**Kick-off: long-reach arc welding robot**

Our cell builders weld frames and axles that a short arm can't cover from one place. They need a floor-mounted six-axis welding robot with its torch cable running through the arm. We plan 400 a year. The arm's works cost should stay under €15,000, without cabinet.

**Work**
- Reach: 2,008 mm from the base axis to the wrist centre.
- Payload: 6 kg at the flange, plus a 20 kg wire feeder on the elbow.
- Load moments: 9 N·m about forearm roll and wrist bend, 5 N·m about tool roll.
- Speeds: at least 180°/s on the three main axes, 380°/s on forearm roll and wrist bend, 550°/s on tool roll.
- Travel: base ±150°, elbow 210° in all, tool roll ±180°.
- Repeatability: ±0.08 mm at a torch tip 300 mm from the wrist centre.
- Duty: two shifts a day.

**Surroundings**
- Spatter, dust and fume; 0 to 45 °C; IP54.
- Mass below 280 kg, for the cell builders' hoists.
- The cabinet has 200 V drives and supplies motors totalling up to 4,632 W.
- Every axis holds its load with the power off. The three main axes need mechanical stops that arrest the loaded arm at full speed.

**Interfaces**
- Floor: four M16 bolts on a 300 mm square, into a 22 mm bed plate.
- Torch: six M4 screws on a 64 mm circle.
- Torch cable: end fittings up to 40 mm across. It must be changeable without dismantling the arm.
- Wire feeder: four M6 screws, 42 x 66 mm apart.

Processes and suppliers are open.

The designer's answer:

The worst static case is the arm stretched out level, with the feeder on the elbow. I put the shoulder axis (J2) 185 mm ahead of the base axis (J1), make the lower arm 760 mm long, and set the wrist centre 1,042 mm along a forearm whose roll axis (J4) lies 210 mm off the elbow axis (J3). The reach is 185 + 760 + √(210² + 1,042²) = 2,008 mm.

With estimated link masses, J2 holds 9.81 × (44 × 0.35 + 28 × 0.84 + 16 × 1.43 + 4 × 1.82 + 6 × 1.97 + 20 × 0.76) ≈ 940 N·m. That sizes the shoulder, and everything under it.

**Where the elbow's drive sits**

One way to relieve J2 is to keep the elbow motor at the shoulder and drive the forearm through a parallel link. The J3 motor and reducer weigh 11.9 kg, so this saves 9.81 × 11.9 × 0.76 = 89 N·m. But a parallelogram stops short of its dead centres, under 180° in all, and the brief wants 210°. So the drive sits in the elbow, the lower arm stands to one side, and the forearm folds past it through 243°.

J2 gets a 2 kW motor on a 121:1 cycloidal reducer: 980 N·m rated, 2,900 peak. That is only about 4 % over the static load, and it stays open: with the harness, the torch cable and 45 °C counted, J2 may need a higher ratio. J3 needs 9.81 × (28 × 0.08 + 16 × 0.67 + 4 × 1.06 + 6 × 1.21) ≈ 240 N·m and has 410 from 0.9 kW at 126:1.

J1 carries no weight in torque, only inertia. I estimate 1,260 J in the stretched arm and rotor at 225°/s, which is 2 × 1,260 / 3.93² = 163 kg·m². The 1,950 N·m peak brings that to full speed in about 0.33 s. The reducer's own angular bearings carry the tilt: about 3,400 N·m, against 3,920 allowed. At the floor, with the arm over a corner of the bolt square, that is 3,400 / 0.424 = 8.0 kN on one M16 bolt.

**A lower arm that doesn't ring**

The lower arm is offset from the forearm's load, so twist matters as much as bending. I make it a closed box, 84 mm deep with 7 mm walls, cored round a groove for the harness. In ductile iron I estimate 21 Hz with the forearm level. The same section in aluminium has about 0.42 of the modulus, so it would drop to 21 × √0.42 ≈ 14 Hz. Iron wins here and in the turret; the base is ductile iron too, for the sake of J1's stop. Beyond J3 every kilogram loads two drives, so the elbow, extension and wrist are cast aluminium.

Twenty-one M10 screws hold the arm to the J2 carrier. At J3 there is room for nine M8. Their friction is 9 × 30 kN × 0.12 × 0.040 m ≈ 1,300 N·m, above the 1,030 peak, and two 12 mm diamond pins take what an emergency stop adds.

**Keeping the middle of the forearm empty**

The torch cable's fittings need 40 mm, so a sleeve of 46 mm bore runs through J4. If the wrist motors sat at the elbow, their drive shafts would have to nest round that sleeve and push J4's bearing and gear outward. I put both 100 W motors in the wrist arm's root instead. They cost J3 about 1.4 × 9.81 × 0.74 = 10 N·m. Their leads pass between the 51 mm sleeve and a 65 mm liner: a 7 mm gap for 6 mm leads.

J4 could use a large-bore strain wave unit. The cost target decides against it: a small planetary gearbox and a hobbed pair, 40 to 78 teeth, give 32 × 78/40 = 62.4:1 round a plain hollow shaft. Backlash is the price. On bored centres I would allow 0.06 mm, which at the torch tip is 0.06 / 58.5 × 300 = 0.31 mm, outside the 0.16 mm band. The gearbox therefore sits in an eccentric ring and the pair is set to 0.02 mm, or 0.10 mm at the tip. The planetary gearbox spoils that: its usual 3 arcmin of play adds 0.00087 × 40/78 × 300 = 0.13 mm. A small strain wave gearhead must drive the pinion instead; J4's ratio, torque and cost, and the gearhead's room in the elbow, then have to be worked out again.

The liner is acetal, so that the leads slide on it. Its 0.1 mm press is gone after 15 °C of cooling (68 × 15 × 0.0001 ≈ 0.1 mm), so a collar on it is trapped between shaft and flange.

J5 is a flat strain wave unit, 90 x 19 mm, driven by a belt along the beam: 71.4:1, 16 N·m rated. A second belt drives a shaft through J5's middle to a bevel pair and a spur pair round the hollow tool flange: 3 × 2 × 124/18 = 41.3:1, 11 N·m rated. That belt pulls 25 / 41.3 / 0.00955 = 63 N at peak, before losses. The head hangs from one side, which leaves the cable a free path into the 50 mm flange bore. The controller has to correct J6 for J5's motion.

The forearm is split into J4 flange, 400 mm extension and wrist arm. The wrist is what meets the fixture in a crash, and once the torch cable is drawn out it comes off with four M10 screws and one connector, under the extension's cover.

**Making 400 a year**

Milled from solid, the lower arm would start as a block of about 0.94 × 0.20 × 0.11 m, or about 145 kg, and its closed box couldn't be cut at all. Sand casting makes the box with a core and needs only patterns and core boxes. It asks for draft, 3 mm of stock on machined faces, and windows for the core prints, which the cover then hides. Apart from the cast wrist cover, the covers, motor plates and index plates are laser-cut sheet. Shafts and rings are turned, with the gears hobbed and case-hardened. Motors, reducers, bearings, belts, bevels and lip seals are bought.

**Cables that survive the turning**

The harness rises through the hollow J1 reducer, inside a tube that keeps the grease off it. Below, it lies once round the inside of the base, so ±170° twists 960 mm of it: 177° a metre. It loops past J2, runs up the arm's groove under a cover, and loops past J3 into the elbow's box. Connectors in the elbow and under the extension's cover let each length be changed alone. The middle length has one drawback: its socket can't pass beside the sleeve, so the sleeve must be drawn out first.

**Stopping it**

A dog under the turret strikes a tapered pin of annealed stainless steel in a well in the base. A pin of 34 mm at its root would bend over about 33 mm, a mean force of 1,260 / 0.033 = 38 kN, and I estimate it could absorb 1,400 J. But a runaway drive goes on pushing, 150 mm off the axis, and adds 1,950 × 0.033 / 0.15 ≈ 430 J: 1,690 J in all, 290 J too much. So the pin is 40 mm at its root. Its force grows with the cube, to 38 × (40/34)³ = 62 kN. The drive pushes with 1,950 / 0.15 = 13 kN, and the arm stops in 1,260 / (62 − 13) ≈ 26 mm. That is 1,600 J, and the pin can absorb 1,400 × (40/34)³ ≈ 2,280 J. It stands only 0.7° beyond J1's travel, and lifts out through a notch in the turret's rim.

The thicker pin hits back harder, with about 70 kN at the peak. The dog's tooth gets 70,000 × 20 / 2,800 = 500 MPa at its root; quenched and tempered, its steel yields at about 750. The far M10 screw gets 70 × 34 / 62 = 38 kN, against a proof load of 56. The wall of the dog's slot gets 70,000 / (8 × 25) = 350 MPa of pressure and may be dented; the slot must be 12 mm deep, for 233. In its socket the pin pushes with about 220 kN, and the boss's two 16 mm sides alone would carry that at 220,000 / (2 × 16 × 33) ≈ 210 MPa. Grey iron could crack there; ductile iron yields only at about 250. But at the socket's mouth the stress is about twice this mean, so the share of the web and the well's wall has to be worked out. J1's bearings feel the 70 kN as well. And the stretched arm is braked through J2: about three quarters of 70,000 × 0.15 − 1,950 ≈ 8,600 N·m, some 6,500, tilt its bearings, where J1's larger ones allow 3,920. So the stop must yield over a longer way with less force, or J2 needs larger bearings; the stop's test then has to include both joints' bearings.

J2 has two steel posts on spigots; J3 has urethane buffers.

**Building and servicing**

The J1 reducer goes into the turret, and the turret is lowered over the cable tube onto the base. The J2 drive, lower arm, elbow with J3 and J4, extension and wrist follow. Then come the harness, the sleeve and the covers. Each grease room has a filler and an outlet, and each joint has pin holes for setting its encoder.

**Check against the brief**

- Reach: met, 2,008 mm.
- Payload and feeder: not shown. At full stretch J2 needs about 940 of its 980 N·m before the harness and torch cable are counted. That is the tightest drive; its full load must be summed, then tested.
- Load moments: met at J5 and J6, open at J4 until its new gearhead is sized. J5 carries 9 plus about 2 N·m for the head, against 16. J6 has 11 for 5. With the planetary gearbox J4 has 34 for 9; the 20 kg beyond it would have to sit 127 mm off its axis to use up the rest.
- Speeds: met but for J4, which is open: its 430°/s holds only with the planetary gearbox. J1 to J3 reach 225, 205 and 220°/s for 180, J5 430 for 380, J6 630 for 550. J3's motor then turns at 4,620 of 5,000 rpm.
- Travel: met, with ±170° for ±150° at the base, 243° for 210° at the elbow and ±205° for ±180° at the tool.
- Repeatability: not met by the sum. J4's planetary gearbox adds its own play to the 0.10 mm, 0.23 mm in all against 0.16. Without that play 0.06 mm is left, and J6's gears, with about 2 arcmin of backlash, use it up at a torch tip 100 mm off J6's axis (0.00058 × 100 = 0.06 mm). J1's pinion pair adds 0.06 / 80 / 36.75 × 2,308 ≈ 0.05 mm at full reach, so these pairs must be set closer too. Still to be checked with the torch's own offset, and tested, once J4 is put right.
- Two-shift life: to be tested, the twisting leads first. The reducers' hours under load are still to be calculated.
- IP54 and 0 to 45 °C: to be tested. Seals and gaskets are in place, and the liner is held in the cold.
- Mass: met, 237 of 280 kg; another 10 kg of harness and grease would still fit.
- Supply: met, 4,600 of 4,632 W, in 200 V motors.
- Holding without power: to be tested. Every motor has a spring-applied brake; J2's must hold 940 / 121 = 7.8 N·m.
- Mechanical stops: not met yet, and to be tested, all three. J1's pin can absorb about 2,280 J, against 1,600 with the drive still pushing, but it overloads J2's bearings. J2's posts and J3's buffers still need an energy sum, and sizes to suit.
- Floor, torch and feeder interfaces: met, with four M16 on a 300 mm square, six M4 on a 64 mm circle and four M6 at 42 x 66 mm.
- Torch cable: met. The smallest bore is 46 mm, and the cable draws out through the sleeve.
- Cost: not costed; quotes must show the €15,000 before release. Sand castings, laser-cut sheet, belts and J4's hobbed pair serve it.

**What holds up the release**

The model that follows still has the planetary gearbox. It holds up the release, because the weld seam would wander. So do the stops, with the dog's slot still 8 mm deep, and J2's load, which is not yet summed in full.

design.py (build123d, millimetres) builds the pieces and their assembly, and ends with product, the parts list, where each made piece names the folder of its shop programs. Its other words: bodies: what moves as one, the first standing still; joins: how the copies of a body hold; joints: a tree, each at 0 in the pose drawn; couples: gears, screws, belts and cables; cables: drawn only; order: each copy with the way it comes from, and how far; show: about six seconds of the product at work; stands: false if it is held, hung or bolted down; mounted: what a wall, door or bench holds; part_of: the larger machine; yearly: how many are made in a year; spec: the ratings, loads, sizes and flows of such a product; drives: what moves each axis; tools: tool points with their payload; tolerances: datums, sizes and fits that matter, by piece. Part 1 of 6:

FILE: design.py
import functools
import math
from typing import NamedTuple

from build123d import *


# ---------------------------------------------------------------- Axes

SHOULDER_OFFSET, SHOULDER_HEIGHT = 185, 525
ARM_LENGTH = 760
ELBOW_OFFSET, FOREARM_LENGTH = 210, 1042
FLANGE_DROP = 100
ARM_LEAN, FOREARM_RISE, WRIST_TUCK = 38, 37, 8
EXTENSION_START, EXTENSION_LENGTH = 229, 400

BED_PLATE = 22  # the cell's plate between floor and sole, which takes the floor bolts

SOLE = Pos(0, 0, BED_PLATE)  # on J1, in the sole
ARM = SOLE * Pos(SHOULDER_OFFSET, 0, SHOULDER_HEIGHT) * Rot(0, -ARM_LEAN, 0)  # on J2, z along the lower arm
ELBOW = ARM * Pos(0, 0, ARM_LENGTH) * Rot(0, ARM_LEAN - FOREARM_RISE, 0) * Pos(0, 0, ELBOW_OFFSET)  # above J3, x along J4
EXTENSION = ELBOW * Pos(EXTENSION_START, 0, 0)
WRIST = ELBOW * Pos(FOREARM_LENGTH, 0, 0)  # where J4, J5 and J6 meet
HEAD = WRIST * Rot(0, WRIST_TUCK, 0)  # -z along J6

# ---------------------------------------------------------------- Shop standards

STOCK = 3  # machining allowance of the castings
CAST_GAP = 5  # between two raw cast faces that pass each other
DRAFT, POCKET_DRAFT = 1.2, 2
LEAD_IN = 0.5
EDGE_BREAK = 0.3  # of the cut edges of castings, long covers and the sleeve's bore; their programs cut it, and it is not drawn
SLIP, WIDE_SLIP = 0.04, 0.15  # play of a pilot in a bored and in a circled seat, taken off the spigot
SEAT_PLAY = 0.06  # added to a circled seat for a bought unit's spigot
LIGHT_PRESS, SEAL_PRESS = 0.005, 0.2  # interference of a ball bearing's inner ring (k5), and of a lip seal's rubber rim
SLIDE = 0.02  # play of a ball bearing's outer ring in its seat, and of an eccentric
CLAMP_GAP = 0.2  # a ring that clamps a bearing stands so far off its housing
RUN = 0.1  # play between the fixed and the turning part of a bought unit
FIXED_BACKLASH, SET_BACKLASH = 0.06, 0.02  # of a pair of gears: on bored centres, and as set by an eccentric or by shims
DIAMOND_LAND, DIAMOND_WAIST = 1 / 3, 0.8  # a diamond pin's head, as parts of its diameter: the width of its two lands, and its size across the relieved sides
DIAMOND_PRESS = {4: 0.025, 6: 0.025, 8: 0.03, 12: 0.035}  # interference of its shank (s6), by diameter
DOWEL_POSITION = 0.1  # the zone of a diamond pin's hole, taken from the pilot that is cut in the same set-up
ECCENTRICITY = 0.1  # an eccentric is drawn at its middle setting, and moves its gear so far either way
GASKET_THICKNESS, GASKET_GAP = 1, 0.8  # a flat rubber gasket, free and squeezed
DRILL_POINT, TWIST_DRILL_POINT = 140, 118
PITCH = {3: 0.5, 4: 0.7, 5: 0.8, 6: 1, 8: 1.25, 10: 1.5, 12: 1.75, 16: 2}
PLUG_PITCH = 1
CLEARANCE = {3: 3.4, 4: 4.5, 5: 5.5, 6: 6.6, 8: 9, 10: 11, 12: 13.5, 16: 18}
COUNTERBORE = {3: 6, 4: 7.5, 5: 10, 6: 11, 8: 15, 10: 18, 12: 20, 16: 34}
CAP_HEAD = {3: (5.5, 2.5), 4: (7, 3), 5: (8.5, 4), 6: (10, 5), 8: (13, 6), 10: (16, 8), 12: (18, 10), 16: (24, 14)}  # ISO 4762: head, key


# ---------------------------------------------------------------- Drawing aids


class Level(NamedTuple):
    """A plane square to an axis that looks along way. Points on it are (u, v): the two other coordinates, in the order x, y, z."""

    way: str
    at: float

    @property
    def sign(self):
        return 1 if self.way[0] == "+" else -1

    @property
    def normal(self):
        return Level(self.way, 0).point(up=1)

    def point(self, u=0, v=0, up=0):
        place = [u, v]
        place.insert("XYZ".index(self.way[1]), self.at + self.sign * up)
        return Vector(*place)

    def plane(self, u=0, v=0, up=0):
        return Plane(self.point(u, v, up), (self.point(0, 1) - self.point()).cross(self.normal), self.normal)

    def place(self, u=0, v=0, turn=0):
        return self.plane(u, v).location * Rot(0, 0, turn)

    def raised(self, up):
        return Level(self.way, self.at + self.sign * up)

    def flipped(self):
        return Level("+-"[self.sign > 0] + self.way[1], self.at)


def spot(radius, angle, centre=(0, 0)):
    return centre[0] + radius * math.cos(math.radians(angle)), centre[1] + radius * math.sin(math.radians(angle))


def polar(radius, count, start=0, centre=(0, 0)):
    return [spot(radius, start + k * 360 / count, centre) for k in range(count)]


def grid(us, vs):
    return [(u, v) for u in us for v in vs]


def rounded(*corners):
    """The rim of a polygon whose corners (u, v, radius) run anticlockwise. A rim is a list of circles (u, v, radius) with a belt round them; a negative radius is a hollow."""
    rim = []
    for before, (u, v, radius), after in zip(corners[-1:] + corners[:-1], corners, corners[1:] + corners[:1]):
        a, b = (Vector(p[0] - u, p[1] - v).normalized() for p in (before, after))
        centre = Vector(u, v) + (a + b) * (radius / abs(a.cross(b).Z))
        rim.append((centre.X, centre.Y, math.copysign(radius, b.cross(a).Z)))
    return rim


def oblong(u0, u1, v0, v1, radius=0):
    return rounded((u0, v0, radius), (u1, v0, radius), (u1, v1, radius), (u0, v1, radius))


def square(centre, size, radius, turn=0):
    return [(*spot((size / 2 - radius) * math.sqrt(2), turn + 45 + 90 * k, centre), radius) for k in range(4)]


def disc(centre, d):
    return [(*centre, d / 2)]


def grown(rim, by):
    return [(u, v, radius + by) for u, v, radius in rim]


def strokes(rim):
    """The lines and arcs of a rim: (start, middle or None, end)."""
    if len(rim) == 1:
        u, v, radius = rim[0]
        return [tuple(spot(radius, start + turn, (u, v)) for turn in (0, 90, 180)) for start in (0, 180)]
    facing = [math.degrees(math.atan2(b[1] - a[1], b[0] - a[0]) - math.acos((a[2] - b[2]) / math.dist(a[:2], b[:2]))) for a, b in zip(rim, rim[1:] + rim[:1])]
    out = []
    for k, (here, there) in enumerate(zip(rim, rim[1:] + rim[:1])):
        sweep = (facing[k] - facing[k - 1]) % 360 - 360 * (here[2] < 0)
        if abs(here[2]) > 1e-6:
            out.append(tuple(spot(here[2], facing[k - 1] + sweep * part, here) for part in (0, 0.5, 1)))
        out.append((spot(here[2], facing[k], here), None, spot(there[2], facing[k], there)))
    return out


def traced(level, path):
    """The face inside a closed path of lines and arcs, looking the way of its level."""
    edges = [Edge.make_three_point_arc(level.point(*a), level.point(*m), level.point(*b)) if m else Edge.make_line(level.point(*a), level.point(*b)) for a, m, b in path]
    face = Face(Wire(edges))
    return face if face.normal_at().dot(level.normal) > 0 else -face


def outline(level, rim):
    if len(rim) == 1:
        return Face(Wire.make_circle(rim[0][2], level.plane(*rim[0][:2])))
    return traced(level, strokes(rim))


def section(points, plane=Plane.XY):
    """The half section through points (radius, height), to be turned about the normal of plane."""
    return Face(Wire.make_polygon([plane.from_local_coords((r, 0, z)) for r, z in points]))


def turned(points, plane=Plane.XY):
    return Solid.revolve(section(points, plane), 360, Axis(plane.origin, plane.z_dir))


def boss(level, rim, height, edge=0, taper=DRAFT):
    """A drafted extrusion with a rounded far edge."""
    with BuildPart() as part:
        extrude(outline(level, rim), height, taper=taper)
        if edge:
            fillet(part.faces().sort_by(Axis(level.point(), level.normal))[-1].edges(), edge)
    return part.part


def blend(body, level, radius, keep=lambda edge: True):
    """Rounds the hollow edges where bosses stand on the face at level."""
    feet = [e for f in body.faces().filter_by(level.plane()) if abs((f.center() - level.point()).dot(level.normal)) < 1e-3 for w in f.inner_wires() for e in w.edges()]
    fillet([e for e in feet if keep(e)], radius)


def flow_in(part, body, radius, keep=lambda edge: True):
    """Adds body to the part that is being built, and rounds the seams between the two."""
    before = part.part
    add(body)
    fillet([e for e in new_edges(before, body, combined=part.part) if keep(e)], radius)


def involute_gear(level, module, teeth, backlash):
    """A spur gear of 20 degrees pressure angle, with a tooth on +u; it takes half of the pair's backlash."""
    pitch, base = module * teeth / 2, module * teeth / 2 * math.cos(math.radians(20))
    tip, root = pitch + module, pitch - 1.25 * module
    unrolled = lambda r: math.sqrt((r / base) ** 2 - 1) - math.acos(base / r)
    half = lambda r: math.degrees((math.pi - backlash / module) / 2 / teeth + unrolled(pitch) - unrolled(r))
    foot, step, path = max(base, root + 0.3 * module), 360 / teeth, []
    heel = half(foot) + math.degrees(0.12 * module / root)
    for k in range(teeth):
        rising, falling = ([spot(r, k * step + side * half(r)) for r in (foot, (foot + tip) / 2, tip)] for side in (-1, 1))
        before, after, following = spot(root, k * step - heel), spot(root, k * step + heel), spot(root, (k + 1) * step - heel)
        path += [(before, None, rising[0]), tuple(rising), (rising[2], None, falling[2]), tuple(falling[::-1]), (falling[0], None, after), (after, None, following)]
    return traced(level, path)


class Steps(NamedTuple):
    """A turned piece along z: from start, the steps (diameter, end) of its outside and of its bore."""

    start: float
    outside: list
    inside: list = []
    edge: float = LEAD_IN

    def contour(self, steps, way):
        """The points (radius, z) of the outside (way 1) or the bore (way -1), with the proud corners chamfered."""
        points, begin = [], self.start
        for k, (d, end) in enumerate(steps):
            r = d / 2
            first = k == 0 or way * (d - steps[k - 1][0]) > 2 * self.edge
            last = k == len(steps) - 1 or way * (d - steps[k + 1][0]) > 2 * self.edge
            points += [(r - way * self.edge, begin), (r, begin + self.edge)] if first else [(r, begin)]
            points += [(r, end - self.edge), (r - way * self.edge, end)] if last else [(r, end)]
            begin = end
        return points

    @property
    def profile(self):
        bore = self.contour(self.inside, -1) if self.inside else [(0, self.start), (0, self.outside[-1][1])]
        return self.contour(self.outside, 1) + bore[::-1]


# ---------------------------------------------------------------- Machined features


class Pocket(NamedTuple):
    """All that stands on floor within rim is milled away, but for a round spigot (u, v, diameter)."""

    name: str
    floor: Level
    rim: list
    height: float
    cutter: float
    spigot: tuple = ()

    @property
    def level(self):
        return self.floor

    def cuts(self):
        face = outline(self.floor, self.rim)
        if self.spigot:
            face = face.make_holes([Wire.make_circle(self.spigot[2] / 2, self.floor.plane(*self.spigot[:2]))])
        return [Solid.extrude(face, self.floor.normal * self.height)]


class Bore(NamedTuple):
    """A round seat, sunk from mouth, with a lead-in."""

    name: str
    mouth: Level
    centre: tuple
    d: float
    depth: float
    lead: float = LEAD_IN

    @property
    def level(self):
        return self.mouth

    def cuts(self):
        r = self.d / 2
        top = [(r, -self.lead), (r + self.lead, 0)] if self.lead else [(r, 0)]
        return [turned([(0, -self.depth), (r, -self.depth), *top, (0, 0)], self.mouth.plane(*self.centre))]


class Holes(NamedTuple):
    """Holes of one kind: drill, tap, ream, or spot for the seat alone. seat (diameter, height) is a counterbore that stands on mouth."""

    name: str
    mouth: Level
    points: list
    d: float
    depth: float
    kind: str = "drill"
    through: bool = False
    seat: tuple = ()
    fine_pitch: float = 0
    in_jig: bool = False  # there the drill is a twist drill, and the reamer goes down to its point

    @property
    def level(self):
        return self.mouth

    @property
    def pitch(self):
        return self.fine_pitch or PITCH[self.d]

    @property
    def drill(self):
        return {"drill": self.d, "spot": self.d, "ream": self.d - 0.2}.get(self.kind) or round(self.d - self.pitch + 0.01, 1)

    @property
    def overrun(self):
        """How far tap or reamer go past the far side."""
        return (2.5 * self.pitch if self.kind == "tap" else 1) * self.through

    @property
    def drill_depth(self):
        """To the drill's full diameter."""
        return self.depth + self.overrun + (2 * self.pitch if self.kind == "tap" else self.kind == "ream" and not self.in_jig)

    @property
    def point_depth(self):
        return self.drill_depth + self.drill / 2 / math.tan(math.radians((TWIST_DRILL_POINT if self.in_jig else DRILL_POINT) / 2))

    def cuts(self):
        r, full, top = self.d / 2, self.depth + self.overrun, self.seat[1] if self.seat else 0
        tip = [(0, -self.point_depth), (self.drill / 2, -self.drill_depth)] + [(self.drill / 2, -full), (r, -full)] * (self.kind != "drill")
        if self.kind == "spot":
            return [turned([(0, 0), (self.seat[0] / 2, 0), (self.seat[0] / 2, top), (0, top)], self.mouth.plane(*p)) for p in self.points]
        mouth = [(r, 0)] + ([(self.seat[0] / 2, 0), (self.seat[0] / 2, top)] if self.seat else [])
        return [turned([*dict.fromkeys(tip), *mouth, (0, top)], self.mouth.plane(*p)) for p in self.points]

    def threads(self):
        return [{"male": False, "d": self.d, "pitch": self.pitch, "from": list(self.mouth.point(*p)), "to": list(self.mouth.point(*p, -self.depth))} for p in self.points]


def machine(*features):
    """Cuts the features out of the part that is being built."""
    for batch in [[f] for f in features if isinstance(f, Pocket)] + [[f for f in features if not isinstance(f, Pocket)]]:
        if batch:
            add([cut for feature in batch for cut in feature.cuts()], mode=Mode.SUBTRACT)


class Screws(NamedTuple):
    """A set of screws whose heads bear on seat; grip is what they pass before their thread holds. All are class 12.9 and go in with threadlocker; the taper plugs (DIN906) tighten on their own thread, with sealant."""

    frame: Location
    seat: Level
    points: list
    d: float
    length: float
    grip: float
    standard: str = "ISO4762"

    def places(self):
        return [self.frame * self.seat.place(*p) for p in self.points]

    def clear(self, name, sunk=0):
        return Holes(name, self.seat, self.points, CLEARANCE[self.d], self.grip, through=True, seat=(COUNTERBORE[self.d], sunk) if sunk else ())

    def clear_from_behind(self, name):
        return Holes(name, self.seat.raised(-self.grip).flipped(), self.points, CLEARANCE[self.d], self.grip, through=True)

    def tapped(self, name, wall=0, seat=()):
        return Holes(name, self.seat.raised(-self.grip), self.points, self.d, wall or self.length - self.grip + 2 * PITCH[self.d], "tap", bool(wall), seat, PLUG_PITCH * (self.standard == "DIN906"))

    def port(self, name, wall, seat=()):
        """A plug's short thread, and the narrower passage that goes on through the wall."""
        return [self.tapped(name, seat=seat)._replace(depth=self.length + 2 * PLUG_PITCH), Holes(f"{name}, passage", self.seat, self.points, self.d - 2, wall, through=True)]


class Dowels(NamedTuple):
    """Pins across a joint: half of each is pressed into the piece that has face, and half slides into its mate. Those that name their pilot's centre are diamond pins, set with their lands square to the radius: they clock the joint, and leave the centring to the pilot."""

    frame: Location
    face: Level
    points: list
    d: float
    length: float
    pilot: tuple = ()

    def places(self):
        foot = self.face.raised(-self.length / 2)
        if self.pilot:
            return [self.frame * Plane(foot.point(*p), foot.point(*p) - foot.point(*self.pilot), foot.normal).location for p in self.points]
        return [self.frame * foot.place(*p) for p in self.points]

    def seats(self, name):
        return Holes(name, self.face, self.points, self.d, self.length / 2, "ream")

    def holes(self, name):
        return Holes(name, self.face.flipped(), self.points, self.d, self.length / 2 + 1, "ream")


def mastering_hole(mouth, point, d, depth, through=False, seat=()):
    """Each joint has two of these, one on each link. A gauge pin goes into both only at the joint's zero, where the encoder is set."""
    return Holes("mastering hole", mouth, [point], d, depth, "ream", through, seat)


# ---------------------------------------------------------------- Bought drives


class Motor(NamedTuple):
    """An AC servo motor with brake and absolute encoder; watts and torque hold at its rated speed. Its flange lies on z = 0, its shaft points to +z and its sockets to -y."""

    frame: float
    pilot: float
    bolt_circle: float
    screw: float
    flange: float
    stator: float
    brake: float
    encoder: float
    shaft: float
    shaft_length: float
    shoulder: float
    key: float
    watts: float
    torque: float
    grams: float
    top_speed: float = 5000  # rpm: a robot's winding, which takes more current for its torque than a machine tool's

    @property
    def holes(self):
        return polar(self.bolt_circle / 2, 4 if self.frame > 40 else 2, 45)

    @property
    def sockets(self):
        """Where the power and the encoder socket stand: (y, z)."""
        return (-self.frame / 2, -self.flange - self.stator * 0.4), (-self.frame * 0.35, -self.stator - self.brake - self.encoder / 2)


J1_MOTOR = Motor(130, 110, 145, 8, 12, 70, 45, 45, 22, 55, 8, 6, 1300, 8.3, 8600)
J2_MOTOR = Motor(130, 110, 145, 8, 12, 90, 50, 46, 22, 55, 8, 6, 2000, 9.6, 10400)
J3_MOTOR = Motor(110, 95, 130, 6, 10, 70, 45, 26, 19, 40, 8, 6, 900, 4.3, 5600)
J4_MOTOR = Motor(60, 50, 70, 5, 6, 52, 34, 24, 14, 30, 4, 0, 200, 0.64, 1400, 6000)
WRIST_MOTOR = Motor(40, 30, 46, 4, 5, 50, 32, 23, 8, 25, 2.5, 0, 100, 0.32, 700, 6000)


class Reducer(NamedTuple):
    """A two-stage cycloidal reducer. Its carrier's face lies on z = 0, its input side is +z."""

    carrier: float
    nose: float
    flange: float
    spigot: float
    nose_start: float
    flange_start: float
    flange_end: float
    length: float
    output_plate: float
    bore: float
    crank_circle: float
    planet: float
    ratio: float
    grams: float

    @property
    def disc_room(self):
        return self.output_plate, self.length - 15


J1_REDUCER = Reducer(180, 250, 250, 204, 9, 9, 49, 71, 24, 72, 140, 38, 36.75, 19500)
J2_REDUCER = Reducer(160, 188, 230, 182, 5, 32, 56, 76, 24, 34, 84, 61, 121, 13900)
J3_REDUCER = Reducer(110, 132, 160, 130, 6, 28, 44, 63, 18, 24, 50, 34, 126, 6300)
CRANK_ANGLES, POST_ANGLES = (30, 150, 270), (90, 210, 330)
CRANK_THROW, PLANET_WIDTH, MAIN_BEARING_WIDTH = 1.2, 7, 11

# Bearings and lip seals: bore, outside, width
CENTRE_GEAR_BEARING, J4_BEARING, J6_BEARING = (80, 100, 10), (90, 130, 16), (70, 86, 8)
J5_BELT_BEARING, J5_END_BEARING = (20, 32, 7), (20, 27, 4)
WRIST_BEARING, BEVEL_PINION_BEARING, BEVEL_GEAR_BEARING = (8, 16, 5), (8, 19, 6), (10, 22, 6)
J1_SEAL, J4_REAR_SEAL, J4_FRONT_SEAL, SLEEVE_SEAL = (65, 80, 8), (80, 100, 10), (100, 120, 8), (50, 62, 7)
J6_TOP_SEAL, J6_SEAL, CROSS_SHAFT_SEAL = (56, 66, 5), (76, 88, 6), (8, 14, 4)
# Wave washers, which preload a pair of ball bearings: bore, outside, thickness, gap
CENTRE_GEAR_WASHER, CROSS_SHAFT_WASHER, J6_PINION_WASHER = (91, 99, 0.6, 2), (12, 15.8, 0.2, 1), (17, 21.8, 0.25, 1)
SLEEVE_BUSH = (50, 55, 10)
CORD, GROOVE_DEPTH, GROOVE_WIDTH = 2, 1.6, 2.8  # O-rings
CARRIER_O_RINGS = {J1_REDUCER: 78, J2_REDUCER: 44, J3_REDUCER: 100}  # each lies between the grease and the screws that come from outside
GREASE_HOLE, PORT_O_RING = 5, 9
KEY_DEPTH = {2: 1.2, 3: 1.8}  # DIN 6885: a square key's size, and its depth in the shaft
# The other faces that hold grease or keep dust out (J1 cable cap, receptacles, J4 retainer, gearbox, extension cover, J5 reducer, head cap, J6 housing) go together with liquid gasket, which is not drawn


class Shell(NamedTuple):
    """A MIL-C-5015 receptacle: its body, coupling thread, square flange and screw pitch."""

    body: float
    thread: float
    flange: float
    pitch: float

    def holes(self, centre=(0, 0)):
        return polar(self.pitch / math.sqrt(2), 4, 45, centre)


class Clip(NamedTuple):
    """A P-clip; its screw stands reach beside the leads."""

    bore: float
    width: float
    thickness: float
    reach: float
    screw: float


SHELL_18, SHELL_24, SHELL_28, SHELL_FLANGE = Shell(25.4, 28.6, 35, 27), Shell(34.9, 38.1, 44.5, 34.9), Shell(41.3, 44.4, 50.8, 39.7), 3
BASE_CLIP, SHOULDER_CLIP, FOREARM_CLIP = Clip(40, 15, 1.5, 34, 6), Clip(28, 15, 1.5, 24, 6), Clip(15, 12, 1, 15, 4)
COUPLER, COUPLER_SOCKET, COUPLER_PLUG, COUPLER_FOOT = (32, 18), 20, 18, 3  # the connectors at which the harness parts: section, two lengths, foot

# ---------------------------------------------------------------- Base

BASE_FOOT_RADIUS, BASE_TOP_RADIUS, BASE_HEIGHT, BASE_WALL = 153, 137, 194, 16
DECK_UNDERSIDE, DECK_TOP, DECK_SEAT = 169, 196, 191
BOX_REAR, BOX_HALF_WIDTH, BOX_HEIGHT = -212, 116, 186
FOOT_RIM = rounded((110, -66, 3), (204, -34, 3), (232, -14, 3), (232, 14, 3), (204, 34, 3), (110, 66, 3))
FOOT_HEIGHT, FOOT_ROOT_HEIGHT, FOOT_FLAT_RADIUS = 27, 41, 194
FLOOR_SQUARE, FLOOR_SEAT, FLOOR_WASHER = 300, 25, 3
CONNECTOR_WINDOW = oblong(-78, 78, 35, 156, 8)
CONNECTOR_PLATE, CONNECTOR_PLATE_THICKNESS = oblong(-98, 98, 16, 170, 6), 4
CONNECTORS = {"Power connector": ((-53, 58), SHELL_28), "Main power connector": ((0, 58), SHELL_24), "Signal connector": ((53, 58), SHELL_28)}
BASE_FEEDER_SEAT, BASE_FEEDER_CENTRE = Level("+Y", 111), (-160, 62)  # receptacle for wire feeder and shock sensor
PLATE_SEAT = Level("-Y", -111)
RATING_PLATE, RATING_PLATE_THICKNESS = oblong(-200, -121, 112, 160, 1), 0.5
TUBE_OUTSIDE, TUBE_BORE, TUBE_LENGTH, TUBE_FLANGE, TUBE_FLANGE_HEIGHT, TUBE_TRACK = 66, 58, 128, 90, 5, 14  # the lip seal runs on its hardened and ground top end
TUBE_FLANGE_GAP, TUBE_FLANGE_BAND = 0.1, 0.04  # the tube's flange lies so far under the reducer's face, whose O-ring presses it down; it and its seat are held to this band
PILLAR_FACE, PILLAR_RIM, BASE_CLIP_CENTRE = Level("-Z", 126), oblong(-14, 14, -140, -101, 8), (0, -78)  # on the wall, for the harness clip
# In an overrun the dog bends the tapered stop pin over in its well. Stretched and at full speed, arm and rotor bring 1,260 J, and a drive that still pushes 340 J: the pin takes them in 26 mm, with 70 kN and 22 % of its 45 % strain.
# With its set screw slackened, through the connector window, it lifts out by the notch in the turret's rim and is renewed
STOP_CENTRE, STOP_SEAT, STOP_BOSS, STOP_COLLAR, STOP_FLOOR = (-150, 0), Level("+Z", 136), 72, 60, 7
STOP_PIN_ROOT, STOP_PIN_TIP, STOP_PIN_DEPTH, STOP_PIN_TAPER, STOP_PIN_HEIGHT, STOP_PIN_PLAY, STOP_PIN_FLAT = 40, 26, 60, 66, 82, 0.1, 1.5
STOP_WELL, STOP_WELL_FAN = 45, (3, 31)  # its width, and how far it reaches to each side at its floor and at its mouth
J1_MASTERING = (-131, -68)
# A web ties the stop pin's boss to both walls. On its two bare, milled pads each earth core has a screw of its own, with a lug and a serrated washer
EARTH_WEB, EARTH_WEB_BOTTOM, EARTH_FACE = oblong(-146, -130, -110, 110, 2), 78, Level("-X", -150)
EARTH_COLUMNS, EARTH_ROWS = (65, -65), (90, 107, 124, 141)
EARTH_PADS = [oblong(y - 10, y + 10, EARTH_ROWS[0] - 10, EARTH_ROWS[-1] + 10, 8.5) for y in EARTH_COLUMNS]
LUG_RING, LUG_REACH, LUG_HEIGHT, LOCK_WASHER = (6.5, 11, 1), 10, 13, (6.4, 11, 0.7)  # a ring is bore, outside, thickness
EARTH_GRIP = LUG_RING[2] + LOCK_WASHER[2]
PLATE_STUD, PLATE_STUD_SIZE, PLATE_STUD_LENGTH = (68, 86), 6, 15  # a flush clinch stud, by which a strap earths the connector plate
J1_DRAIN_PORT = (0, -54)  # under the reducer

FLOOR_SCREWS = Screws(SOLE, Level("+Z", FLOOR_SEAT + FLOOR_WASHER), polar(FLOOR_SQUARE / math.sqrt(2), 4, 45), 16, FLOOR_SEAT + FLOOR_WASHER + BED_PLATE, FLOOR_SEAT + FLOOR_WASHER)
J1_CARRIER_SCREWS = Screws(SOLE, Level("-Z", DECK_UNDERSIDE + 2), [spot(72, a + b) for a in POST_ANGLES for b in (-20, 0, 20)], 12, 35, DECK_SEAT - DECK_UNDERSIDE - 2)
CONNECTOR_PLATE_SCREWS = Screws(SOLE, Level("-X", BOX_REAR - GASKET_GAP - CONNECTOR_PLATE_THICKNESS), grid((-88, 88), (26, 93, 160)), 5, 12, GASKET_GAP + CONNECTOR_PLATE_THICKNESS)
CONNECTOR_SCREWS = Screws(SOLE, CONNECTOR_PLATE_SCREWS.seat.raised(SHELL_FLANGE), [p for centre, shell in CONNECTORS.values() for p in shell.holes(centre)], 3, 8, SHELL_FLANGE)
BASE_FEEDER_SCREWS = Screws(SOLE, BASE_FEEDER_SEAT.raised(SHELL_FLANGE), SHELL_18.holes(BASE_FEEDER_CENTRE), 3, 8, SHELL_FLANGE)
EARTH_SCREW = Screws(SOLE, PLATE_SEAT.raised(2), [(-188, 74)], 8, 12, 2)
EARTH_STUD = Screws(SOLE, EARTH_FACE.raised(EARTH_GRIP), grid(EARTH_COLUMNS, EARTH_ROWS), 6, 12, EARTH_GRIP)
STOP_PIN_SCREW = Screws(SOLE, Level("-X", STOP_CENTRE[0] - (STOP_PIN_ROOT - STOP_PIN_PLAY) / 2 + STOP_PIN_FLAT - 16), [(0, STOP_SEAT.at - STOP_PIN_DEPTH / 2)], 8, 16, 0, "ISO4026")
BASE_CLIP_SCREW = Screws(SOLE, PILLAR_FACE.raised(BASE_CLIP.thickness), [spot(BASE_CLIP.reach, -90, BASE_CLIP_CENTRE)], BASE_CLIP.screw, 12, BASE_CLIP.thickness)
J1_DRAIN_PLUG = Screws(SOLE, Level("-Y", -137), [(J1_DRAIN_PORT[0], 182)], 10, 8, 0, "DIN906")
DECK_PLUGS = Screws(SOLE, Level("+Z", BASE_HEIGHT), [spot(117, side * a) for side in (1, -1) for a in (25, 75, 145)], 10, 8, 0, "DIN906")  # they close the fixture holes
J1_DOWEL = Dowels(SOLE, Level("+Z", DECK_SEAT), [spot(76, 126)], 12, 24, (0, 0))

# The battery box hangs in a window of the connector plate and opens from outside; z points outward from the plate's face
BATTERY_CENTRE = (0, 123)
BATTERY = SOLE * CONNECTOR_PLATE_SCREWS.seat.place(*BATTERY_CENTRE)
BATTERY_ROOM, BATTERY_FLANGE = oblong(-62, 62, -26.5, 26.5, 4.5), oblong(-78, 78, -37, 37, 6)
BATTERY_WALL, BATTERY_BOTTOM, BATTERY_TOP, BATTERY_LID_THICKNESS = 3, -24, 5, 3
FOAM_WIDTH, FOAM_THICKNESS, FOAM_SEAT = 5, 3, Level("+Z", BATTERY_TOP - 2)
BOARD_LENGTH, BOARD_WIDTH, BOARD_THICKNESS, BOARD_CENTRE, BOARD = 104, 48, 1.6, (-8, 0), Level("+Z", -14)
PIN_ROOM = BOARD.raised(-3)
BOARD_HOLES, BOARD_PLUG, CELL_HOLDERS = grid((-47, 47), (-19, 19)), (36, -13), grid([-13], (10, -10))
GLAND_THREAD = Holes("gland thread M12 x 1.5", Level("-Z", BATTERY_BOTTOM), [(53, 0)], 12, PIN_ROOM.at - BATTERY_BOTTOM, "tap", True, fine_pitch=1.5)
BOARD_SCREWS = Screws(BATTERY, BOARD.raised(BOARD_THICKNESS), [(BOARD_CENTRE[0] + u, BOARD_CENTRE[1] + v) for u, v in BOARD_HOLES], 3, 6, BOARD_THICKNESS)
BATTERY_BOX_SCREWS = Screws(BATTERY, Level("+Z", 1.8), grid((-72.5, 72.5), [0]), 3, 6, 1.8)
BATTERY_LID_SCREWS = Screws(BATTERY, Level("+Z", BATTERY_TOP + BATTERY_LID_THICKNESS), grid((-72.5, 72.5), (-26, 26)), 4, 12, BATTERY_TOP + BATTERY_LID_THICKNESS)
BATTERY_BOX_FEATURES = [
    Pocket("gasket seat", FOAM_SEAT, grown(BATTERY_ROOM, FOAM_WIDTH), BATTERY_TOP - FOAM_SEAT.at, 12),
    Pocket("room", BOARD, BATTERY_ROOM, FOAM_SEAT.at - BOARD.at, 8),
    Pocket("room for the pins", PIN_ROOM, oblong(-50, 34, -23, 23, 4.5), BOARD.at - PIN_ROOM.at, 8),
    Pocket("room for the gland", PIN_ROOM, oblong(45, 61, -12, 12, 4.5), BOARD.at - PIN_ROOM.at, 8),
    BOARD_SCREWS.tapped("board threads"),
    BATTERY_BOX_SCREWS.clear("box screw holes", BATTERY_TOP - BATTERY_BOX_SCREWS.grip),
    Holes("lid screw holes", Level("+Z", BATTERY_TOP), BATTERY_LID_SCREWS.points, CLEARANCE[BATTERY_LID_SCREWS.d], BATTERY_TOP, through=True),
]

BASE_FIXTURE_HOLES = DECK_PLUGS.tapped("fixture holes", 32)
BASE_JIG_HOLES = [
    BASE_CLIP_SCREW.tapped("clip thread"),
    EARTH_STUD.tapped("earth threads")._replace(mouth=EARTH_FACE.raised(STOCK), depth=EARTH_STUD.length + STOCK + 1),
    STOP_PIN_SCREW.tapped("stop pin thread", 19)._replace(mouth=STOP_PIN_SCREW.seat.raised(2.5)),
]
J1_DRAIN = [*J1_DRAIN_PLUG.port("grease drain", J1_DRAIN_PORT[1] - J1_DRAIN_PLUG.seat.at + 3, (16, 5)), Holes("drain port", Level("+Z", DECK_SEAT), [J1_DRAIN_PORT], GREASE_HOLE, DECK_SEAT - J1_DRAIN_PLUG.points[0][1])]
BASE_FEATURES = [
    Pocket("sole", Level("-Z", 0), oblong(-290, 250, -250, 250, 45), STOCK + 1, 63),
    J1_CARRIER_SCREWS.clear("carrier screw holes", 6),
    FLOOR_SCREWS.clear_from_behind("floor bolt holes"),
    Pocket("deck", Level("+Z", DECK_TOP), disc((0, 0), 218), STOCK + 1, 20),
    Bore("carrier seat", Level("+Z", DECK_TOP), (0, 0), J1_REDUCER.carrier + SEAT_PLAY, DECK_TOP - DECK_SEAT),
    Bore("tube seat", Level("+Z", DECK_SEAT), (0, 0), TUBE_FLANGE, TUBE_FLANGE_HEIGHT),
    J1_DOWEL.seats("dowel hole"),
    Bore("stop pin seat", STOP_SEAT, STOP_CENTRE, STOP_PIN_ROOT, STOP_PIN_DEPTH, 1),
    mastering_hole(Level("+Z", BOX_HEIGHT), J1_MASTERING, 8, 8),
    Holes("floor bolts", Level("+Z", FLOOR_SEAT), FLOOR_SCREWS.points, CLEARANCE[16], 0, "spot", seat=(COUNTERBORE[16], 6)),
    Pocket("connector face", Level("-X", BOX_REAR), oblong(-160, 160, -40, 230, 35), 8, 63),
    CONNECTOR_PLATE_SCREWS.tapped("connector plate threads"),
    *[Pocket("earth pad", EARTH_FACE, pad, STOCK + 1, 16) for pad in EARTH_PADS],
    Pocket("rating plate seat", PLATE_SEAT, oblong(-204, -112, 46, 166, 8), 8, 12),
    EARTH_SCREW.tapped("earth thread", 18),
    *J1_DRAIN,
    Pocket("feeder receptacle seat", BASE_FEEDER_SEAT, square(BASE_FEEDER_CENTRE, SHELL_18.flange + 8, 7), 8, 12),
    Bore("feeder receptacle hole", BASE_FEEDER_SEAT, BASE_FEEDER_CENTRE, SHELL_18.body + 0.6, 18, 0),
    BASE_FEEDER_SCREWS.tapped("feeder receptacle threads"),
]
J1_TUBE = Steps(0, [(TUBE_FLANGE - SLIP, TUBE_FLANGE_HEIGHT - TUBE_FLANGE_GAP), (TUBE_OUTSIDE, TUBE_LENGTH - TUBE_TRACK), (J1_SEAL[0], TUBE_LENGTH)], [(TUBE_BORE, TUBE_LENGTH)], 1)

# ---------------------------------------------------------------- Turret

J2_AXIS = (SHOULDER_OFFSET, SHOULDER_HEIGHT)
TURRET_SOLE = DECK_SEAT + J1_REDUCER.flange_end
TURRET_RADIUS, TURRET_UNDERSIDE, TURRET_RIM_TOP, TURRET_DECK = 158, 243, 280, 322
TURRET_PARTING, UPRIGHT_FRONT, UPRIGHT_BACK, POST_FACE = -64, -83, -40, -115
UPRIGHT_RIM = [(40, 256, 10), (155, 256, 10), (*J2_AXIS, 115), (22, 330, 10)]
UPRIGHT_SCOOP = rounded((-60, 425, 25), (112, 420, 90), (300, 300, 25), (380, 700, 25), (-60, 700, 25))
DECK_RIM = rounded((-84, -116, 20), (-16, -134, 20), (60, -104, 20), (140, -48, 20), (140, 48, 20), (60, 116, 20), (-116, 40, 20), (-116, -70, 20))
DECK_BLOCK = oblong(-122, -86, -104, 20, 5)
J2_SEAT, J2_MOTOR_FACE = Level("-Y", -85), Level("+Y", 41)
J2_FACE = J2_SEAT.at - J2_REDUCER.flange_end
HARNESS_PORT, HARNESS_PORT_SIZE = (140, 350), 52
CLIP_SEAT, CLIP_CENTRE = Level("+Z", 335), (134, 56)
J2_GREASE_PORT = spot(128, -78.75, J2_AXIS)
J2_MASTERING = (103, 101.25)  # radius and angle, with the arm upright
J2_INDEX_SEAT, J2_INDEX_HALF = Level("+Z", SHOULDER_HEIGHT + 116), 15
# Three slings lift the robot, folded so that its centre of mass lies at (-66, -26), by eye bolts M12 to DIN 580 or JIS B 1168
EYE_BOLTS, EYE_BOLT_SEAT, EYE_BOSS = [(-70, -92), (76, 104), (-156, 84)], 32, 50
HOSE_THREAD, OPTION_THREADS = (-4, -108), grid([-104], (-60, -36))  # for the bracket of the welding set's hose, and for a J1 zone switch
STOP_NOTCH = oblong(-175, -126, -42, 42, 12)  # with J1 at zero it stands over the stop pin
CAP_SEAT, CAP_THICKNESS, CAP_SPIGOT, CAP_BORE = Level("+Z", TURRET_DECK - 1), 6, 3, 60  # the cap over the cable tube
J1_SEAL_SEAT = CAP_SEAT.at - CAP_SPIGOT - 1 - J1_SEAL[2]

J1_MODULE, J1_PINION_TEETH, CENTRE_GEAR_TEETH, J1_MOTOR_ANGLE = 2, 25, 80, 117
J1_MOTOR_CENTRE = spot(J1_MODULE * (J1_PINION_TEETH + CENTRE_GEAR_TEETH) / 2, J1_MOTOR_ANGLE)
J1_MOTOR_FACE = Level("+Z", 340)
J1_GEAR_BOTTOM, J1_GEAR_ROOM_TOP, J1_GEAR_WIDTH = 273, 288, 13
J1_PINION_LENGTH = J1_MOTOR_FACE.at - J1_MOTOR.shoulder - J1_GEAR_BOTTOM
J1_PINION = Steps(0, [(J1_MODULE * (J1_PINION_TEETH + 2), J1_GEAR_WIDTH + 1), (38, J1_PINION_LENGTH)], [(32, 11), (J1_MOTOR.shaft, J1_PINION_LENGTH)])
KEYWAY_DEPTH, END_WASHER = 2.8, (6.6, 30, 3)  # DIN 6885 key 6 x 6

POSTS, POST_LENGTH, POST_ROOT, POST_TIP = [(85, 387), (187, 344)], 30, 26, 19
POST_SEAT, POST_SPIGOT, POST_SPIGOT_LENGTH = Level("-Y", POST_FACE + 1), 20, 16  # the spigot takes the arm's blow
DOG_SLOT, DOG_HALF_LENGTH, DOG_FOOT, DOG_REACH = 8, 36, 18, 46  # the slot's walls take the blow
DOG_SEAT = Level("-Z", TURRET_SOLE + DOG_SLOT)
DOG_SCREWS = Screws(SOLE, DOG_SEAT.raised(DOG_FOOT), grid([148], (-26, 26)), 10, 35, DOG_FOOT)
DOG_RIM = rounded((-DOG_HALF_LENGTH, 0, 1), (-DOG_HALF_LENGTH, -DOG_FOOT, 1), (-13, -DOG_FOOT, 4.5), (-9, -DOG_REACH, 2), (9, -DOG_REACH, 2), (13, -DOG_FOOT, 4.5), (DOG_HALF_LENGTH, -DOG_FOOT, 1), (DOG_HALF_LENGTH, 0, 1))
DOG_WIDTH = 25
CLAMP_BRACKET_THICKNESS, CLAMP_FOOT = 4, 300

J1_CASE_SCREWS = Screws(SOLE, Level("-Z", TURRET_SOLE - 29), polar(114, 12, 15), 10, 45, 29)
J1_MOTOR_SCREWS = Screws(SOLE, J1_MOTOR_FACE.raised(J1_MOTOR.flange), polar(J1_MOTOR.bolt_circle / 2, 4, J1_MOTOR_ANGLE + 45, J1_MOTOR_CENTRE), 8, 25, J1_MOTOR.flange)
J1_PINION_SCREW = Screws(SOLE, Level("-Z", J1_GEAR_BOTTOM + 8), [J1_MOTOR_CENTRE], 6, 16, 4)
J2_CASE_SCREWS = Screws(SOLE, J2_SEAT.raised(24), polar(103, 16, 0, J2_AXIS), 10, 40, 24)
J2_MOTOR_SCREWS = Screws(SOLE, J2_MOTOR_FACE.raised(J2_MOTOR.flange), polar(J2_MOTOR.bolt_circle / 2, 4, 45, J2_AXIS), 8, 25, J2_MOTOR.flange)
J2_GEAR_SCREW = Screws(SOLE, Level("-Y", -64), [J2_AXIS], 6, 65, 52)
POST_SCREWS = Screws(SOLE, POST_SEAT.raised(POST_LENGTH), POSTS, 8, 60, POST_LENGTH + POST_SPIGOT_LENGTH + 0.5)
BRACKET_SCREW = Screws(SOLE, Level("-Y", POST_FACE + 1 - CLAMP_BRACKET_THICKNESS), [(HARNESS_PORT[0], 269)], 12, 20, CLAMP_BRACKET_THICKNESS)
CLAMP_SCREW = Screws(SOLE, Level("-Z", CLAMP_FOOT - CLAMP_BRACKET_THICKNESS), [(HARNESS_PORT[0], -146)], 6, 16, CLAMP_BRACKET_THICKNESS)
CLIP_SCREW = Screws(SOLE, CLIP_SEAT.raised(SHOULDER_CLIP.thickness), [spot(SHOULDER_CLIP.reach, 90, CLIP_CENTRE)], SHOULDER_CLIP.screw, 10, SHOULDER_CLIP.thickness)
CAP_SCREWS = Screws(SOLE, CAP_SEAT.raised(CAP_THICKNESS), polar(50, 2, J1_MOTOR_ANGLE + 90), 5, 16, CAP_THICKNESS)
CAP_RIM = [circle for ear in CAP_SCREWS.points for circle in ((*ear, 7), (0, 0, J1_SEAL[1] / 2 + 1.5))]
J2_INDEX_SCREWS = Screws(SOLE, J2_INDEX_SEAT.raised(2), grid((SHOULDER_OFFSET - 8, SHOULDER_OFFSET + 8), [-75]), 3, 8, 2)
J2_CASE_DOWEL = Dowels(SOLE, J2_SEAT, [spot(103, 11.25, J2_AXIS)], 8, 20, J2_AXIS)
TURRET_PLUG = Screws(SOLE, Level("-Y", UPRIGHT_FRONT + 1.5), [J2_GREASE_PORT], 8, 8, 0, "DIN906")
J1_PLUGS = Screws(SOLE, Level("+Z", TURRET_DECK), [(-70, -30), (75, 20)], 8, 8, 0, "DIN906")  # filler and vent; the old grease leaves by the drain in the base

TURRET_FIXTURE_HOLES = Holes("fixture holes", Level("-Z", TURRET_UNDERSIDE), [(-106, -90), (-134, 52), (110, 95), (42, 138)], 9, 81, through=True)
J1_GREASE_PORTS = J1_PLUGS.port("J1 grease ports", TURRET_DECK - J1_GEAR_ROOM_TOP)
FRONT_PAD_THREADS = Holes("front pad threads", Level("+X", 195), grid((-20, 20), [291]), 8, 14, "tap")

TURRET_FEATURES = [
    Pocket("sole", Level("-Z", TURRET_SOLE), disc((0, 0), 400), STOCK + 1, 63),
    Bore("J1 reducer seat", Level("-Z", TURRET_SOLE), (0, 0), J1_REDUCER.spigot + SEAT_PLAY, 23),
    Bore("gear room", Level("-Z", TURRET_SOLE + 23), (0, 0), 182, J1_GEAR_ROOM_TOP - TURRET_SOLE - 23, 0),
    Bore("centre gear bearing seat", Level("-Z", J1_GEAR_ROOM_TOP), (0, 0), CENTRE_GEAR_BEARING[1] + SLIDE, CENTRE_GEAR_BEARING[2] + CENTRE_GEAR_WASHER[3]),
    Pocket("dog slot", DOG_SEAT, oblong(128, 180, -DOG_HALF_LENGTH - 0.2, DOG_HALF_LENGTH + 0.2, 7), DOG_SLOT + 1, 12),
    J1_CASE_SCREWS.tapped("J1 case threads"),
    DOG_SCREWS.tapped("dog threads"),
    TURRET_FIXTURE_HOLES,
    mastering_hole(Level("-Z", TURRET_UNDERSIDE), J1_MASTERING, 8, 46, True),
    Pocket("J1 motor face", J1_MOTOR_FACE, square(J1_MOTOR_CENTRE, 150, 12, J1_MOTOR_ANGLE), STOCK + 1, 20),
    Bore("J1 motor pilot", J1_MOTOR_FACE, J1_MOTOR_CENTRE, J1_MOTOR.pilot + SEAT_PLAY, 7),
    Bore("pinion room", J1_MOTOR_FACE.raised(-7), J1_MOTOR_CENTRE, 62, J1_MOTOR_FACE.at - 7 - J1_GEAR_BOTTOM + 3, 0),
    Pocket("cap seat", CAP_SEAT, [(u, v, max(r + 1, 11)) for u, v, r in CAP_RIM], 30, 20),
    Bore("J1 seal seat", CAP_SEAT, (0, 0), J1_SEAL[1], CAP_SEAT.at - J1_SEAL_SEAT),
    Bore("tube passage", Level("+Z", J1_SEAL_SEAT), (0, 0), 70, 10, 0),
    CAP_SCREWS.tapped("cap threads"),
    J1_MOTOR_SCREWS.tapped("J1 motor threads"),
    Holes("eye bolt threads", CAP_SEAT, EYE_BOLTS, 12, 26, "tap", seat=(EYE_BOLT_SEAT, 4)),
    Holes("hose bracket thread", Level("+Z", TURRET_DECK + 1), [HOSE_THREAD], 12, 20, "tap"),
    Holes("zone switch threads", Level("+Z", TURRET_DECK + 1), OPTION_THREADS, 8, 14, "tap"),
    Pocket("index plate seat", J2_INDEX_SEAT, oblong(SHOULDER_OFFSET - 30, SHOULDER_OFFSET + 30, -100, -50, 11), 4, 20),
    J2_INDEX_SCREWS.tapped("index plate threads"),
    CLIP_SCREW.tapped("clip thread"),
    Pocket("J2 seat", J2_SEAT, disc(J2_AXIS, 236), 16, 20),
    Bore("J2 reducer seat", J2_SEAT, J2_AXIS, J2_REDUCER.spigot + SEAT_PLAY, 21),
    Bore("planet room", J2_SEAT.raised(-21), J2_AXIS, 152, 10, 0),
    Pocket("bracket seat", BRACKET_SCREW.seat.raised(-CLAMP_BRACKET_THICKNESS), oblong(118, 162, 236, 304, 7), 8, 12),
    J2_CASE_SCREWS.tapped("J2 case threads"),
    J2_CASE_DOWEL.seats("J2 dowel hole"),
    *[Pocket("post seat", POST_SEAT, disc(post, POST_ROOT + 2), 4, 12) for post in POSTS],
    *[Bore("post bore", POST_SEAT, post, POST_SPIGOT, POST_SCREWS.grip - POST_LENGTH) for post in POSTS],
    POST_SCREWS.tapped("post threads"),
    BRACKET_SCREW.tapped("bracket thread"),
    *TURRET_PLUG.port("grease port", 19, (18, 4)),
    Holes("side pad thread", Level("-Y", -127), [(32, 303)], 5, 10, "tap"),
    Pocket("J2 motor face", J2_MOTOR_FACE, square(J2_AXIS, 190, 30), STOCK + 1, 50),
    Bore("J2 motor pilot", J2_MOTOR_FACE, J2_AXIS, J2_MOTOR.pilot + SEAT_PLAY, 7),
    J2_MOTOR_SCREWS.tapped("J2 motor threads"),
]

# ---------------------------------------------------------------- Lower arm

J3_ON_ARM = (0, ARM_LENGTH)
ARM_PARTING, ARM_INNER_FACE, ARM_COVER_FACE = -137, -116, -200
J2_HUB_RADIUS, J3_HUB_RADIUS, J2_HUB_RIM, J3_HUB_RIM, ARM_WALL = 98, 84, -169, -151, 10
ARM_FRONT = rounded((93, 35, 0), (61, 110, 200), (40, 355, 1500), (57, 630, 500), (83, 748, 0), (-100, 400, 0))[1:4]  # the hollow front edge
ARM_RIM = [(0, 0, J2_HUB_RADIUS), *ARM_FRONT, (*J3_ON_ARM, J3_HUB_RADIUS), (1900, 380, 2002)]
J2_BAY, J2_BAY_FLOOR = [(0, 0, J2_HUB_RADIUS - ARM_WALL), *rounded((84, 31, 0), (51, 108, 120), (47, 162, 14), (-90, 149, 14), (-88, 0, 0))[1:4]], -160
J2_BAY_RAMP = (0, 170, 20)  # from, to and by how much its floor rises toward the box
J3_BAY, J3_BAY_FLOOR = [(-68, 626, 14), (32, 613, 14), (*J3_ON_ARM, J3_HUB_RADIUS - ARM_WALL)], -145
# Between its hubs the arm is a closed box, cored out round the groove for the harness, and so stiff in twist: 330 kN m/rad, or 21 Hz with the forearm level. The core stands on prints in five windows under the cover
ARM_SKIN, ARM_CELL = 7, rounded((-92, 158, 14), (48, 171, 14), (32, 355, 1500), (46, 588, 14), (-86, 602, 14), (-95, 380, 1900))
ARM_CELL_TOE, ARM_CELL_TOE_DEPTH = oblong(-88, 44, 114, 190, 14), (-132, -166)  # it goes on under the ramp
ARM_BACK_SLOPE = (60, 150)  # over this length the back rises from the J2 hub, clear of the reducer's screws
ARM_STOP_PAD = rounded((44, 158, 2), (50, 158, 2), (61, 190, 2), (42, 190, 2))  # it begins at the parting
ARM_BUFFER_PAD = oblong(-95, -84, 610, 646, 3)
J3_MASTERING = (39, -87)  # from J3, with the forearm square to the arm
ARM_COVER = rounded((-97, 155, 4), (47, 170, 4), (33, 290, 600), (33, 430, 600), (49, 594, 4), (-90, 611, 4), (-99, 385, 900))
ARM_COVER_THICKNESS = 2
HARNESS_LINE, HARNESS_DEPTH, HARNESS_NOTCH = -14, -177, 48  # x and y of the harness in the channel
HARNESS_GROOVES = [(26, 112, 222, -150), (18, 180, 550, -161), (26, 512, 640, -150)]  # half width, from, to, floor; the wide ends take the sleeves
ARM_WINDOWS = [((-66, z), 26, ARM_COVER_FACE) for z in (240, 414, 570)] + [((HARNESS_LINE, z), 20, HARNESS_GROOVES[1][3]) for z in (300, 470)]  # centre, diameter, face
J3_SEAT, J3_HUB_FACE = Level("-Y", -69), Level("+Y", -90)
J3_FACE = J3_SEAT.at - J3_REDUCER.flange_end

SCREW_CLUSTER = [(63, -32), (63, -16), (63, 0), (63, 16), (63, 32), (46, 20), (46, -20)]  # radius and angle, on each of the carrier's posts
SCREW_PADS = [[(*spot(r, angle + turn), 11) for r, turn in SCREW_CLUSTER] for angle in POST_ANGLES]
J2_HUB_SCREWS = Screws(ARM, Level("-Y", J2_FACE - 20), [spot(r, angle + turn) for angle in POST_ANGLES for r, turn in SCREW_CLUSTER], 10, 35, 20)
J3_HUB_SCREWS = Screws(ARM, Level("+Y", J3_FACE + J3_REDUCER.length), [spot(40, a + b, J3_ON_ARM) for a in POST_ANGLES for b in (-20, 0, 20)], 8, 80, J3_REDUCER.length)
ARM_COVER_SCREWS = Screws(ARM, Level("-Y", ARM_COVER_FACE - ARM_COVER_THICKNESS), [(-82, 598), (39, 582), (-89, 382), (24, 382), (-89, 166), (40, 180)], 6, 12, ARM_COVER_THICKNESS)
SADDLE_SPAN, WIDE_SADDLE_SPAN, SADDLE_WIDTH, SADDLE_HEIGHT, SADDLE_THICKNESS = 44, 60, 16, 38, 2
CLINCH_HOLE = 5.4  # for a self-clinching nut M4
ARM_SADDLES = [(HARNESS_LINE, 192), (HARNESS_LINE, 541)]
SADDLE_RECESSES, SADDLE_RECESS_FLOOR = [oblong(x - 33, x + 33, z - 12, z + 12, 6) for x, z in ARM_SADDLES], ARM_COVER_FACE + 9  # for their feet and nuts
ARM_SADDLE_SCREWS = Screws(ARM, ARM_COVER_SCREWS.seat, [p for c in ARM_SADDLES for p in polar(SADDLE_SPAN / 2, 2, 0, c)], 4, 8, ARM_COVER_THICKNESS)
J2_HUB_PLUG = Screws(ARM, Level("-Y", -163), [spot(70, 30)], 8, 8, 0, "DIN906")
J3_HUB_PLUG = Screws(ARM, Level("-Y", -147), [spot(44, 264, J3_ON_ARM)], 8, 8, 0, "DIN906")
J2_HUB_DOWEL = Dowels(ARM, Level("+Y", J2_FACE), [spot(66, 270)], 12, 24, (0, 0))
J3_HUB_DOWELS = Dowels(ARM, Level("+Y", J3_FACE), [spot(41, angle, J3_ON_ARM) for angle in (30, 150)], 12, 24, J3_ON_ARM)  # the screws' friction bears 1,290 N m, and these the rest of an emergency stop
BUFFER_FOOT = 4
BUFFER = Steps(0, [(30, 14)], [(CLEARANCE[6], BUFFER_FOOT), (12, 14)], 1)
ARM_BUFFER_SCREW = Screws(ARM, Level("-X", -95 - BUFFER_FOOT), [(-135, 628)], 6, 16, BUFFER_FOOT)  # the elbow's wiring box meets this buffer

ARM_FIXTURE_HOLES = Holes("fixture holes", Level("-Y", ARM_INNER_FACE - ARM_SKIN), [centre for centre, _, _ in ARM_WINDOWS], 9, ARM_SKIN, through=True)  # they also drain the box
ARM_FEATURES = [
    Pocket("J2 hub face", Level("+Y", ARM_PARTING), oblong(-125, 125, -125, ARM_BACK_SLOPE[0], 30), STOCK + 1, 20),
    Pocket("room for the J2 case", Level("+Y", ARM_PARTING), disc((0, 0), J2_REDUCER.nose + 8), 14, 20),
    Bore("J2 carrier seat", Level("+Y", ARM_PARTING), (0, 0), J2_REDUCER.carrier + SEAT_PLAY, ARM_PARTING - J2_FACE),
    Pocket("J3 hub face", J3_HUB_FACE, disc(J3_ON_ARM, 210), STOCK + 1, 20),
    Bore("J3 room for the case screws", J3_HUB_FACE, J3_ON_ARM, 159, 2, 0),
    Bore("J3 room for the case", Level("+Y", -92), J3_ON_ARM, J3_REDUCER.nose + 4, 16, 0),
    Bore("J3 carrier seat", Level("+Y", -108), J3_ON_ARM, J3_REDUCER.carrier + SEAT_PLAY, -108 - J3_FACE),
    J3_HUB_SCREWS.tapped("J3 hub threads"),
    J2_HUB_DOWEL.seats("J2 dowel hole"),
    J3_HUB_DOWELS.seats("J3 dowel holes"),
    mastering_hole(Level("+Y", -124), spot(*J2_MASTERING), 8, 49, True),
    mastering_hole(Level("+Y", ARM_INNER_FACE), (J3_MASTERING[0], ARM_LENGTH + J3_MASTERING[1]), 6, 30, True),
    Pocket("cover face", Level("-Y", ARM_COVER_FACE), oblong(-130, 90, 90, 680, 15), STOCK + 1, 20),
    *[Pocket("J2 screw pad", J2_HUB_SCREWS.seat, grown(pad, 1), 11, 20) for pad in SCREW_PADS],
    J2_HUB_SCREWS.clear("J2 hub holes"),
    ARM_COVER_SCREWS.tapped("cover threads"),
    *[Pocket("grease port seat", plug.seat, disc(plug.points[0], 14), 7, 8) for plug in (J2_HUB_PLUG, J3_HUB_PLUG)],
    *J2_HUB_PLUG.port("J2 grease port", J2_FACE - J2_HUB_PLUG.seat.at),
    *J3_HUB_PLUG.port("J3 grease port", J3_FACE - J3_HUB_PLUG.seat.at),
]

# ---------------------------------------------------------------- Elbow

J3_AXIS = (0, -ELBOW_OFFSET)
LID_FACE, LID_THICKNESS = Level("-Y", -186), 2
LID_RIM = rounded((57, -69, 6), (126, -118, 14), (202, -118, 42), (202, 68, 6), (57, 68, 6))
LID_UNDERSIDE = LID_FACE.raised(GASKET_GAP)
BOX_MOUTH, BOX_FLOOR = rounded((66, -66, 9), (129, -110, 12), (195, -110, 36), (195, 62, 9), (66, 62, 9)), Level("-Y", -84)
ELBOW_BOX = rounded((51, -72, 10), (125, -122, 18), (209, -122, 46), (209, 81, 10), (51, 81, 10))  # at the parting
CHEEK_FACE, CHEEK_BACK = -80, 4
CHEEK_RIM = [(*J3_AXIS, 95), (52, -282, 26), (194, -99, 14), (194, -60, 14), (110, -60, 8), (92, -100, -8), (-114, -118, 10)]
CHEEK_POCKETS = [[(75, -266, 8), (140, -165, 8), (75, -165, 8)], [(26, -285, 8), (58, -285, 8)], oblong(-100, 81, -145, -119, 10), [(-75, -215, 8), (-75, -162, 8), (-90, -162, 8)]]  # in its back
GEAR_CASE = rounded((88, -149, 18), (188, -144, 18), (209, -112, 18), (209, -22, 18), (88, -22, 18))
GEAR_CASE_WIDTH, J4_DRUM_RADIUS = 108, 80
J3_MOTOR_FACE, J4_FRONT, J4_REAR, GEARBOX_FACE = Level("+Y", 2), Level("+X", 205), Level("-X", 55), Level("-X", 91)
J3_GREASE_PORTS = [spot(101, a, J3_AXIS) for a in (11.25, 48.75)]
GROMMET_FACE, GROMMET_CENTRE, GROMMET_HOLE, GROMMET_WALL = Level("+Y", 50), (100, 41), 36, 8  # the J3 plugs pass the hole
FEEDER_SEAT, FEEDER_CENTRE, FEEDER_FEET = Level("-X", 57), (-72, 3), grid((-150, -108), (-30, 36))  # the wire feeder's receptacle and threads
ELBOW_COUPLERS, COUPLER_REACH, COUPLER_EAR_HOLES = [(120, -30), (120, 14)], 21, (-10, 10)  # power and signal; they overhang the box's floor
ELBOW_NOTCH, ELBOW_NOTCH_ANGLE, ELBOW_NOTCH_FLOOR, ELBOW_HARNESS = (88, -92), -35, -136, -165

J4_MODULE, J4_PINION_TEETH, J4_GEAR_TEETH, GEARBOX_RATIO = 1.5, 40, 78, 32
J4_MOTOR_ANGLE = -12 * 360 / J4_GEAR_TEETH  # twelve teeth under the level
J4_MOTOR_CENTRE = spot(J4_MODULE * (J4_PINION_TEETH + J4_GEAR_TEETH) / 2, J4_MOTOR_ANGLE)
GEARBOX_BODY, GEARBOX_FLANGE, GEARBOX_LENGTH, GEARBOX_ADAPTER = 64, 88, 69, 20
GEARBOX_BOLTS, GEARBOX_OUTPUT_BOLTS = (38.5, 4, 20), (17, 6)
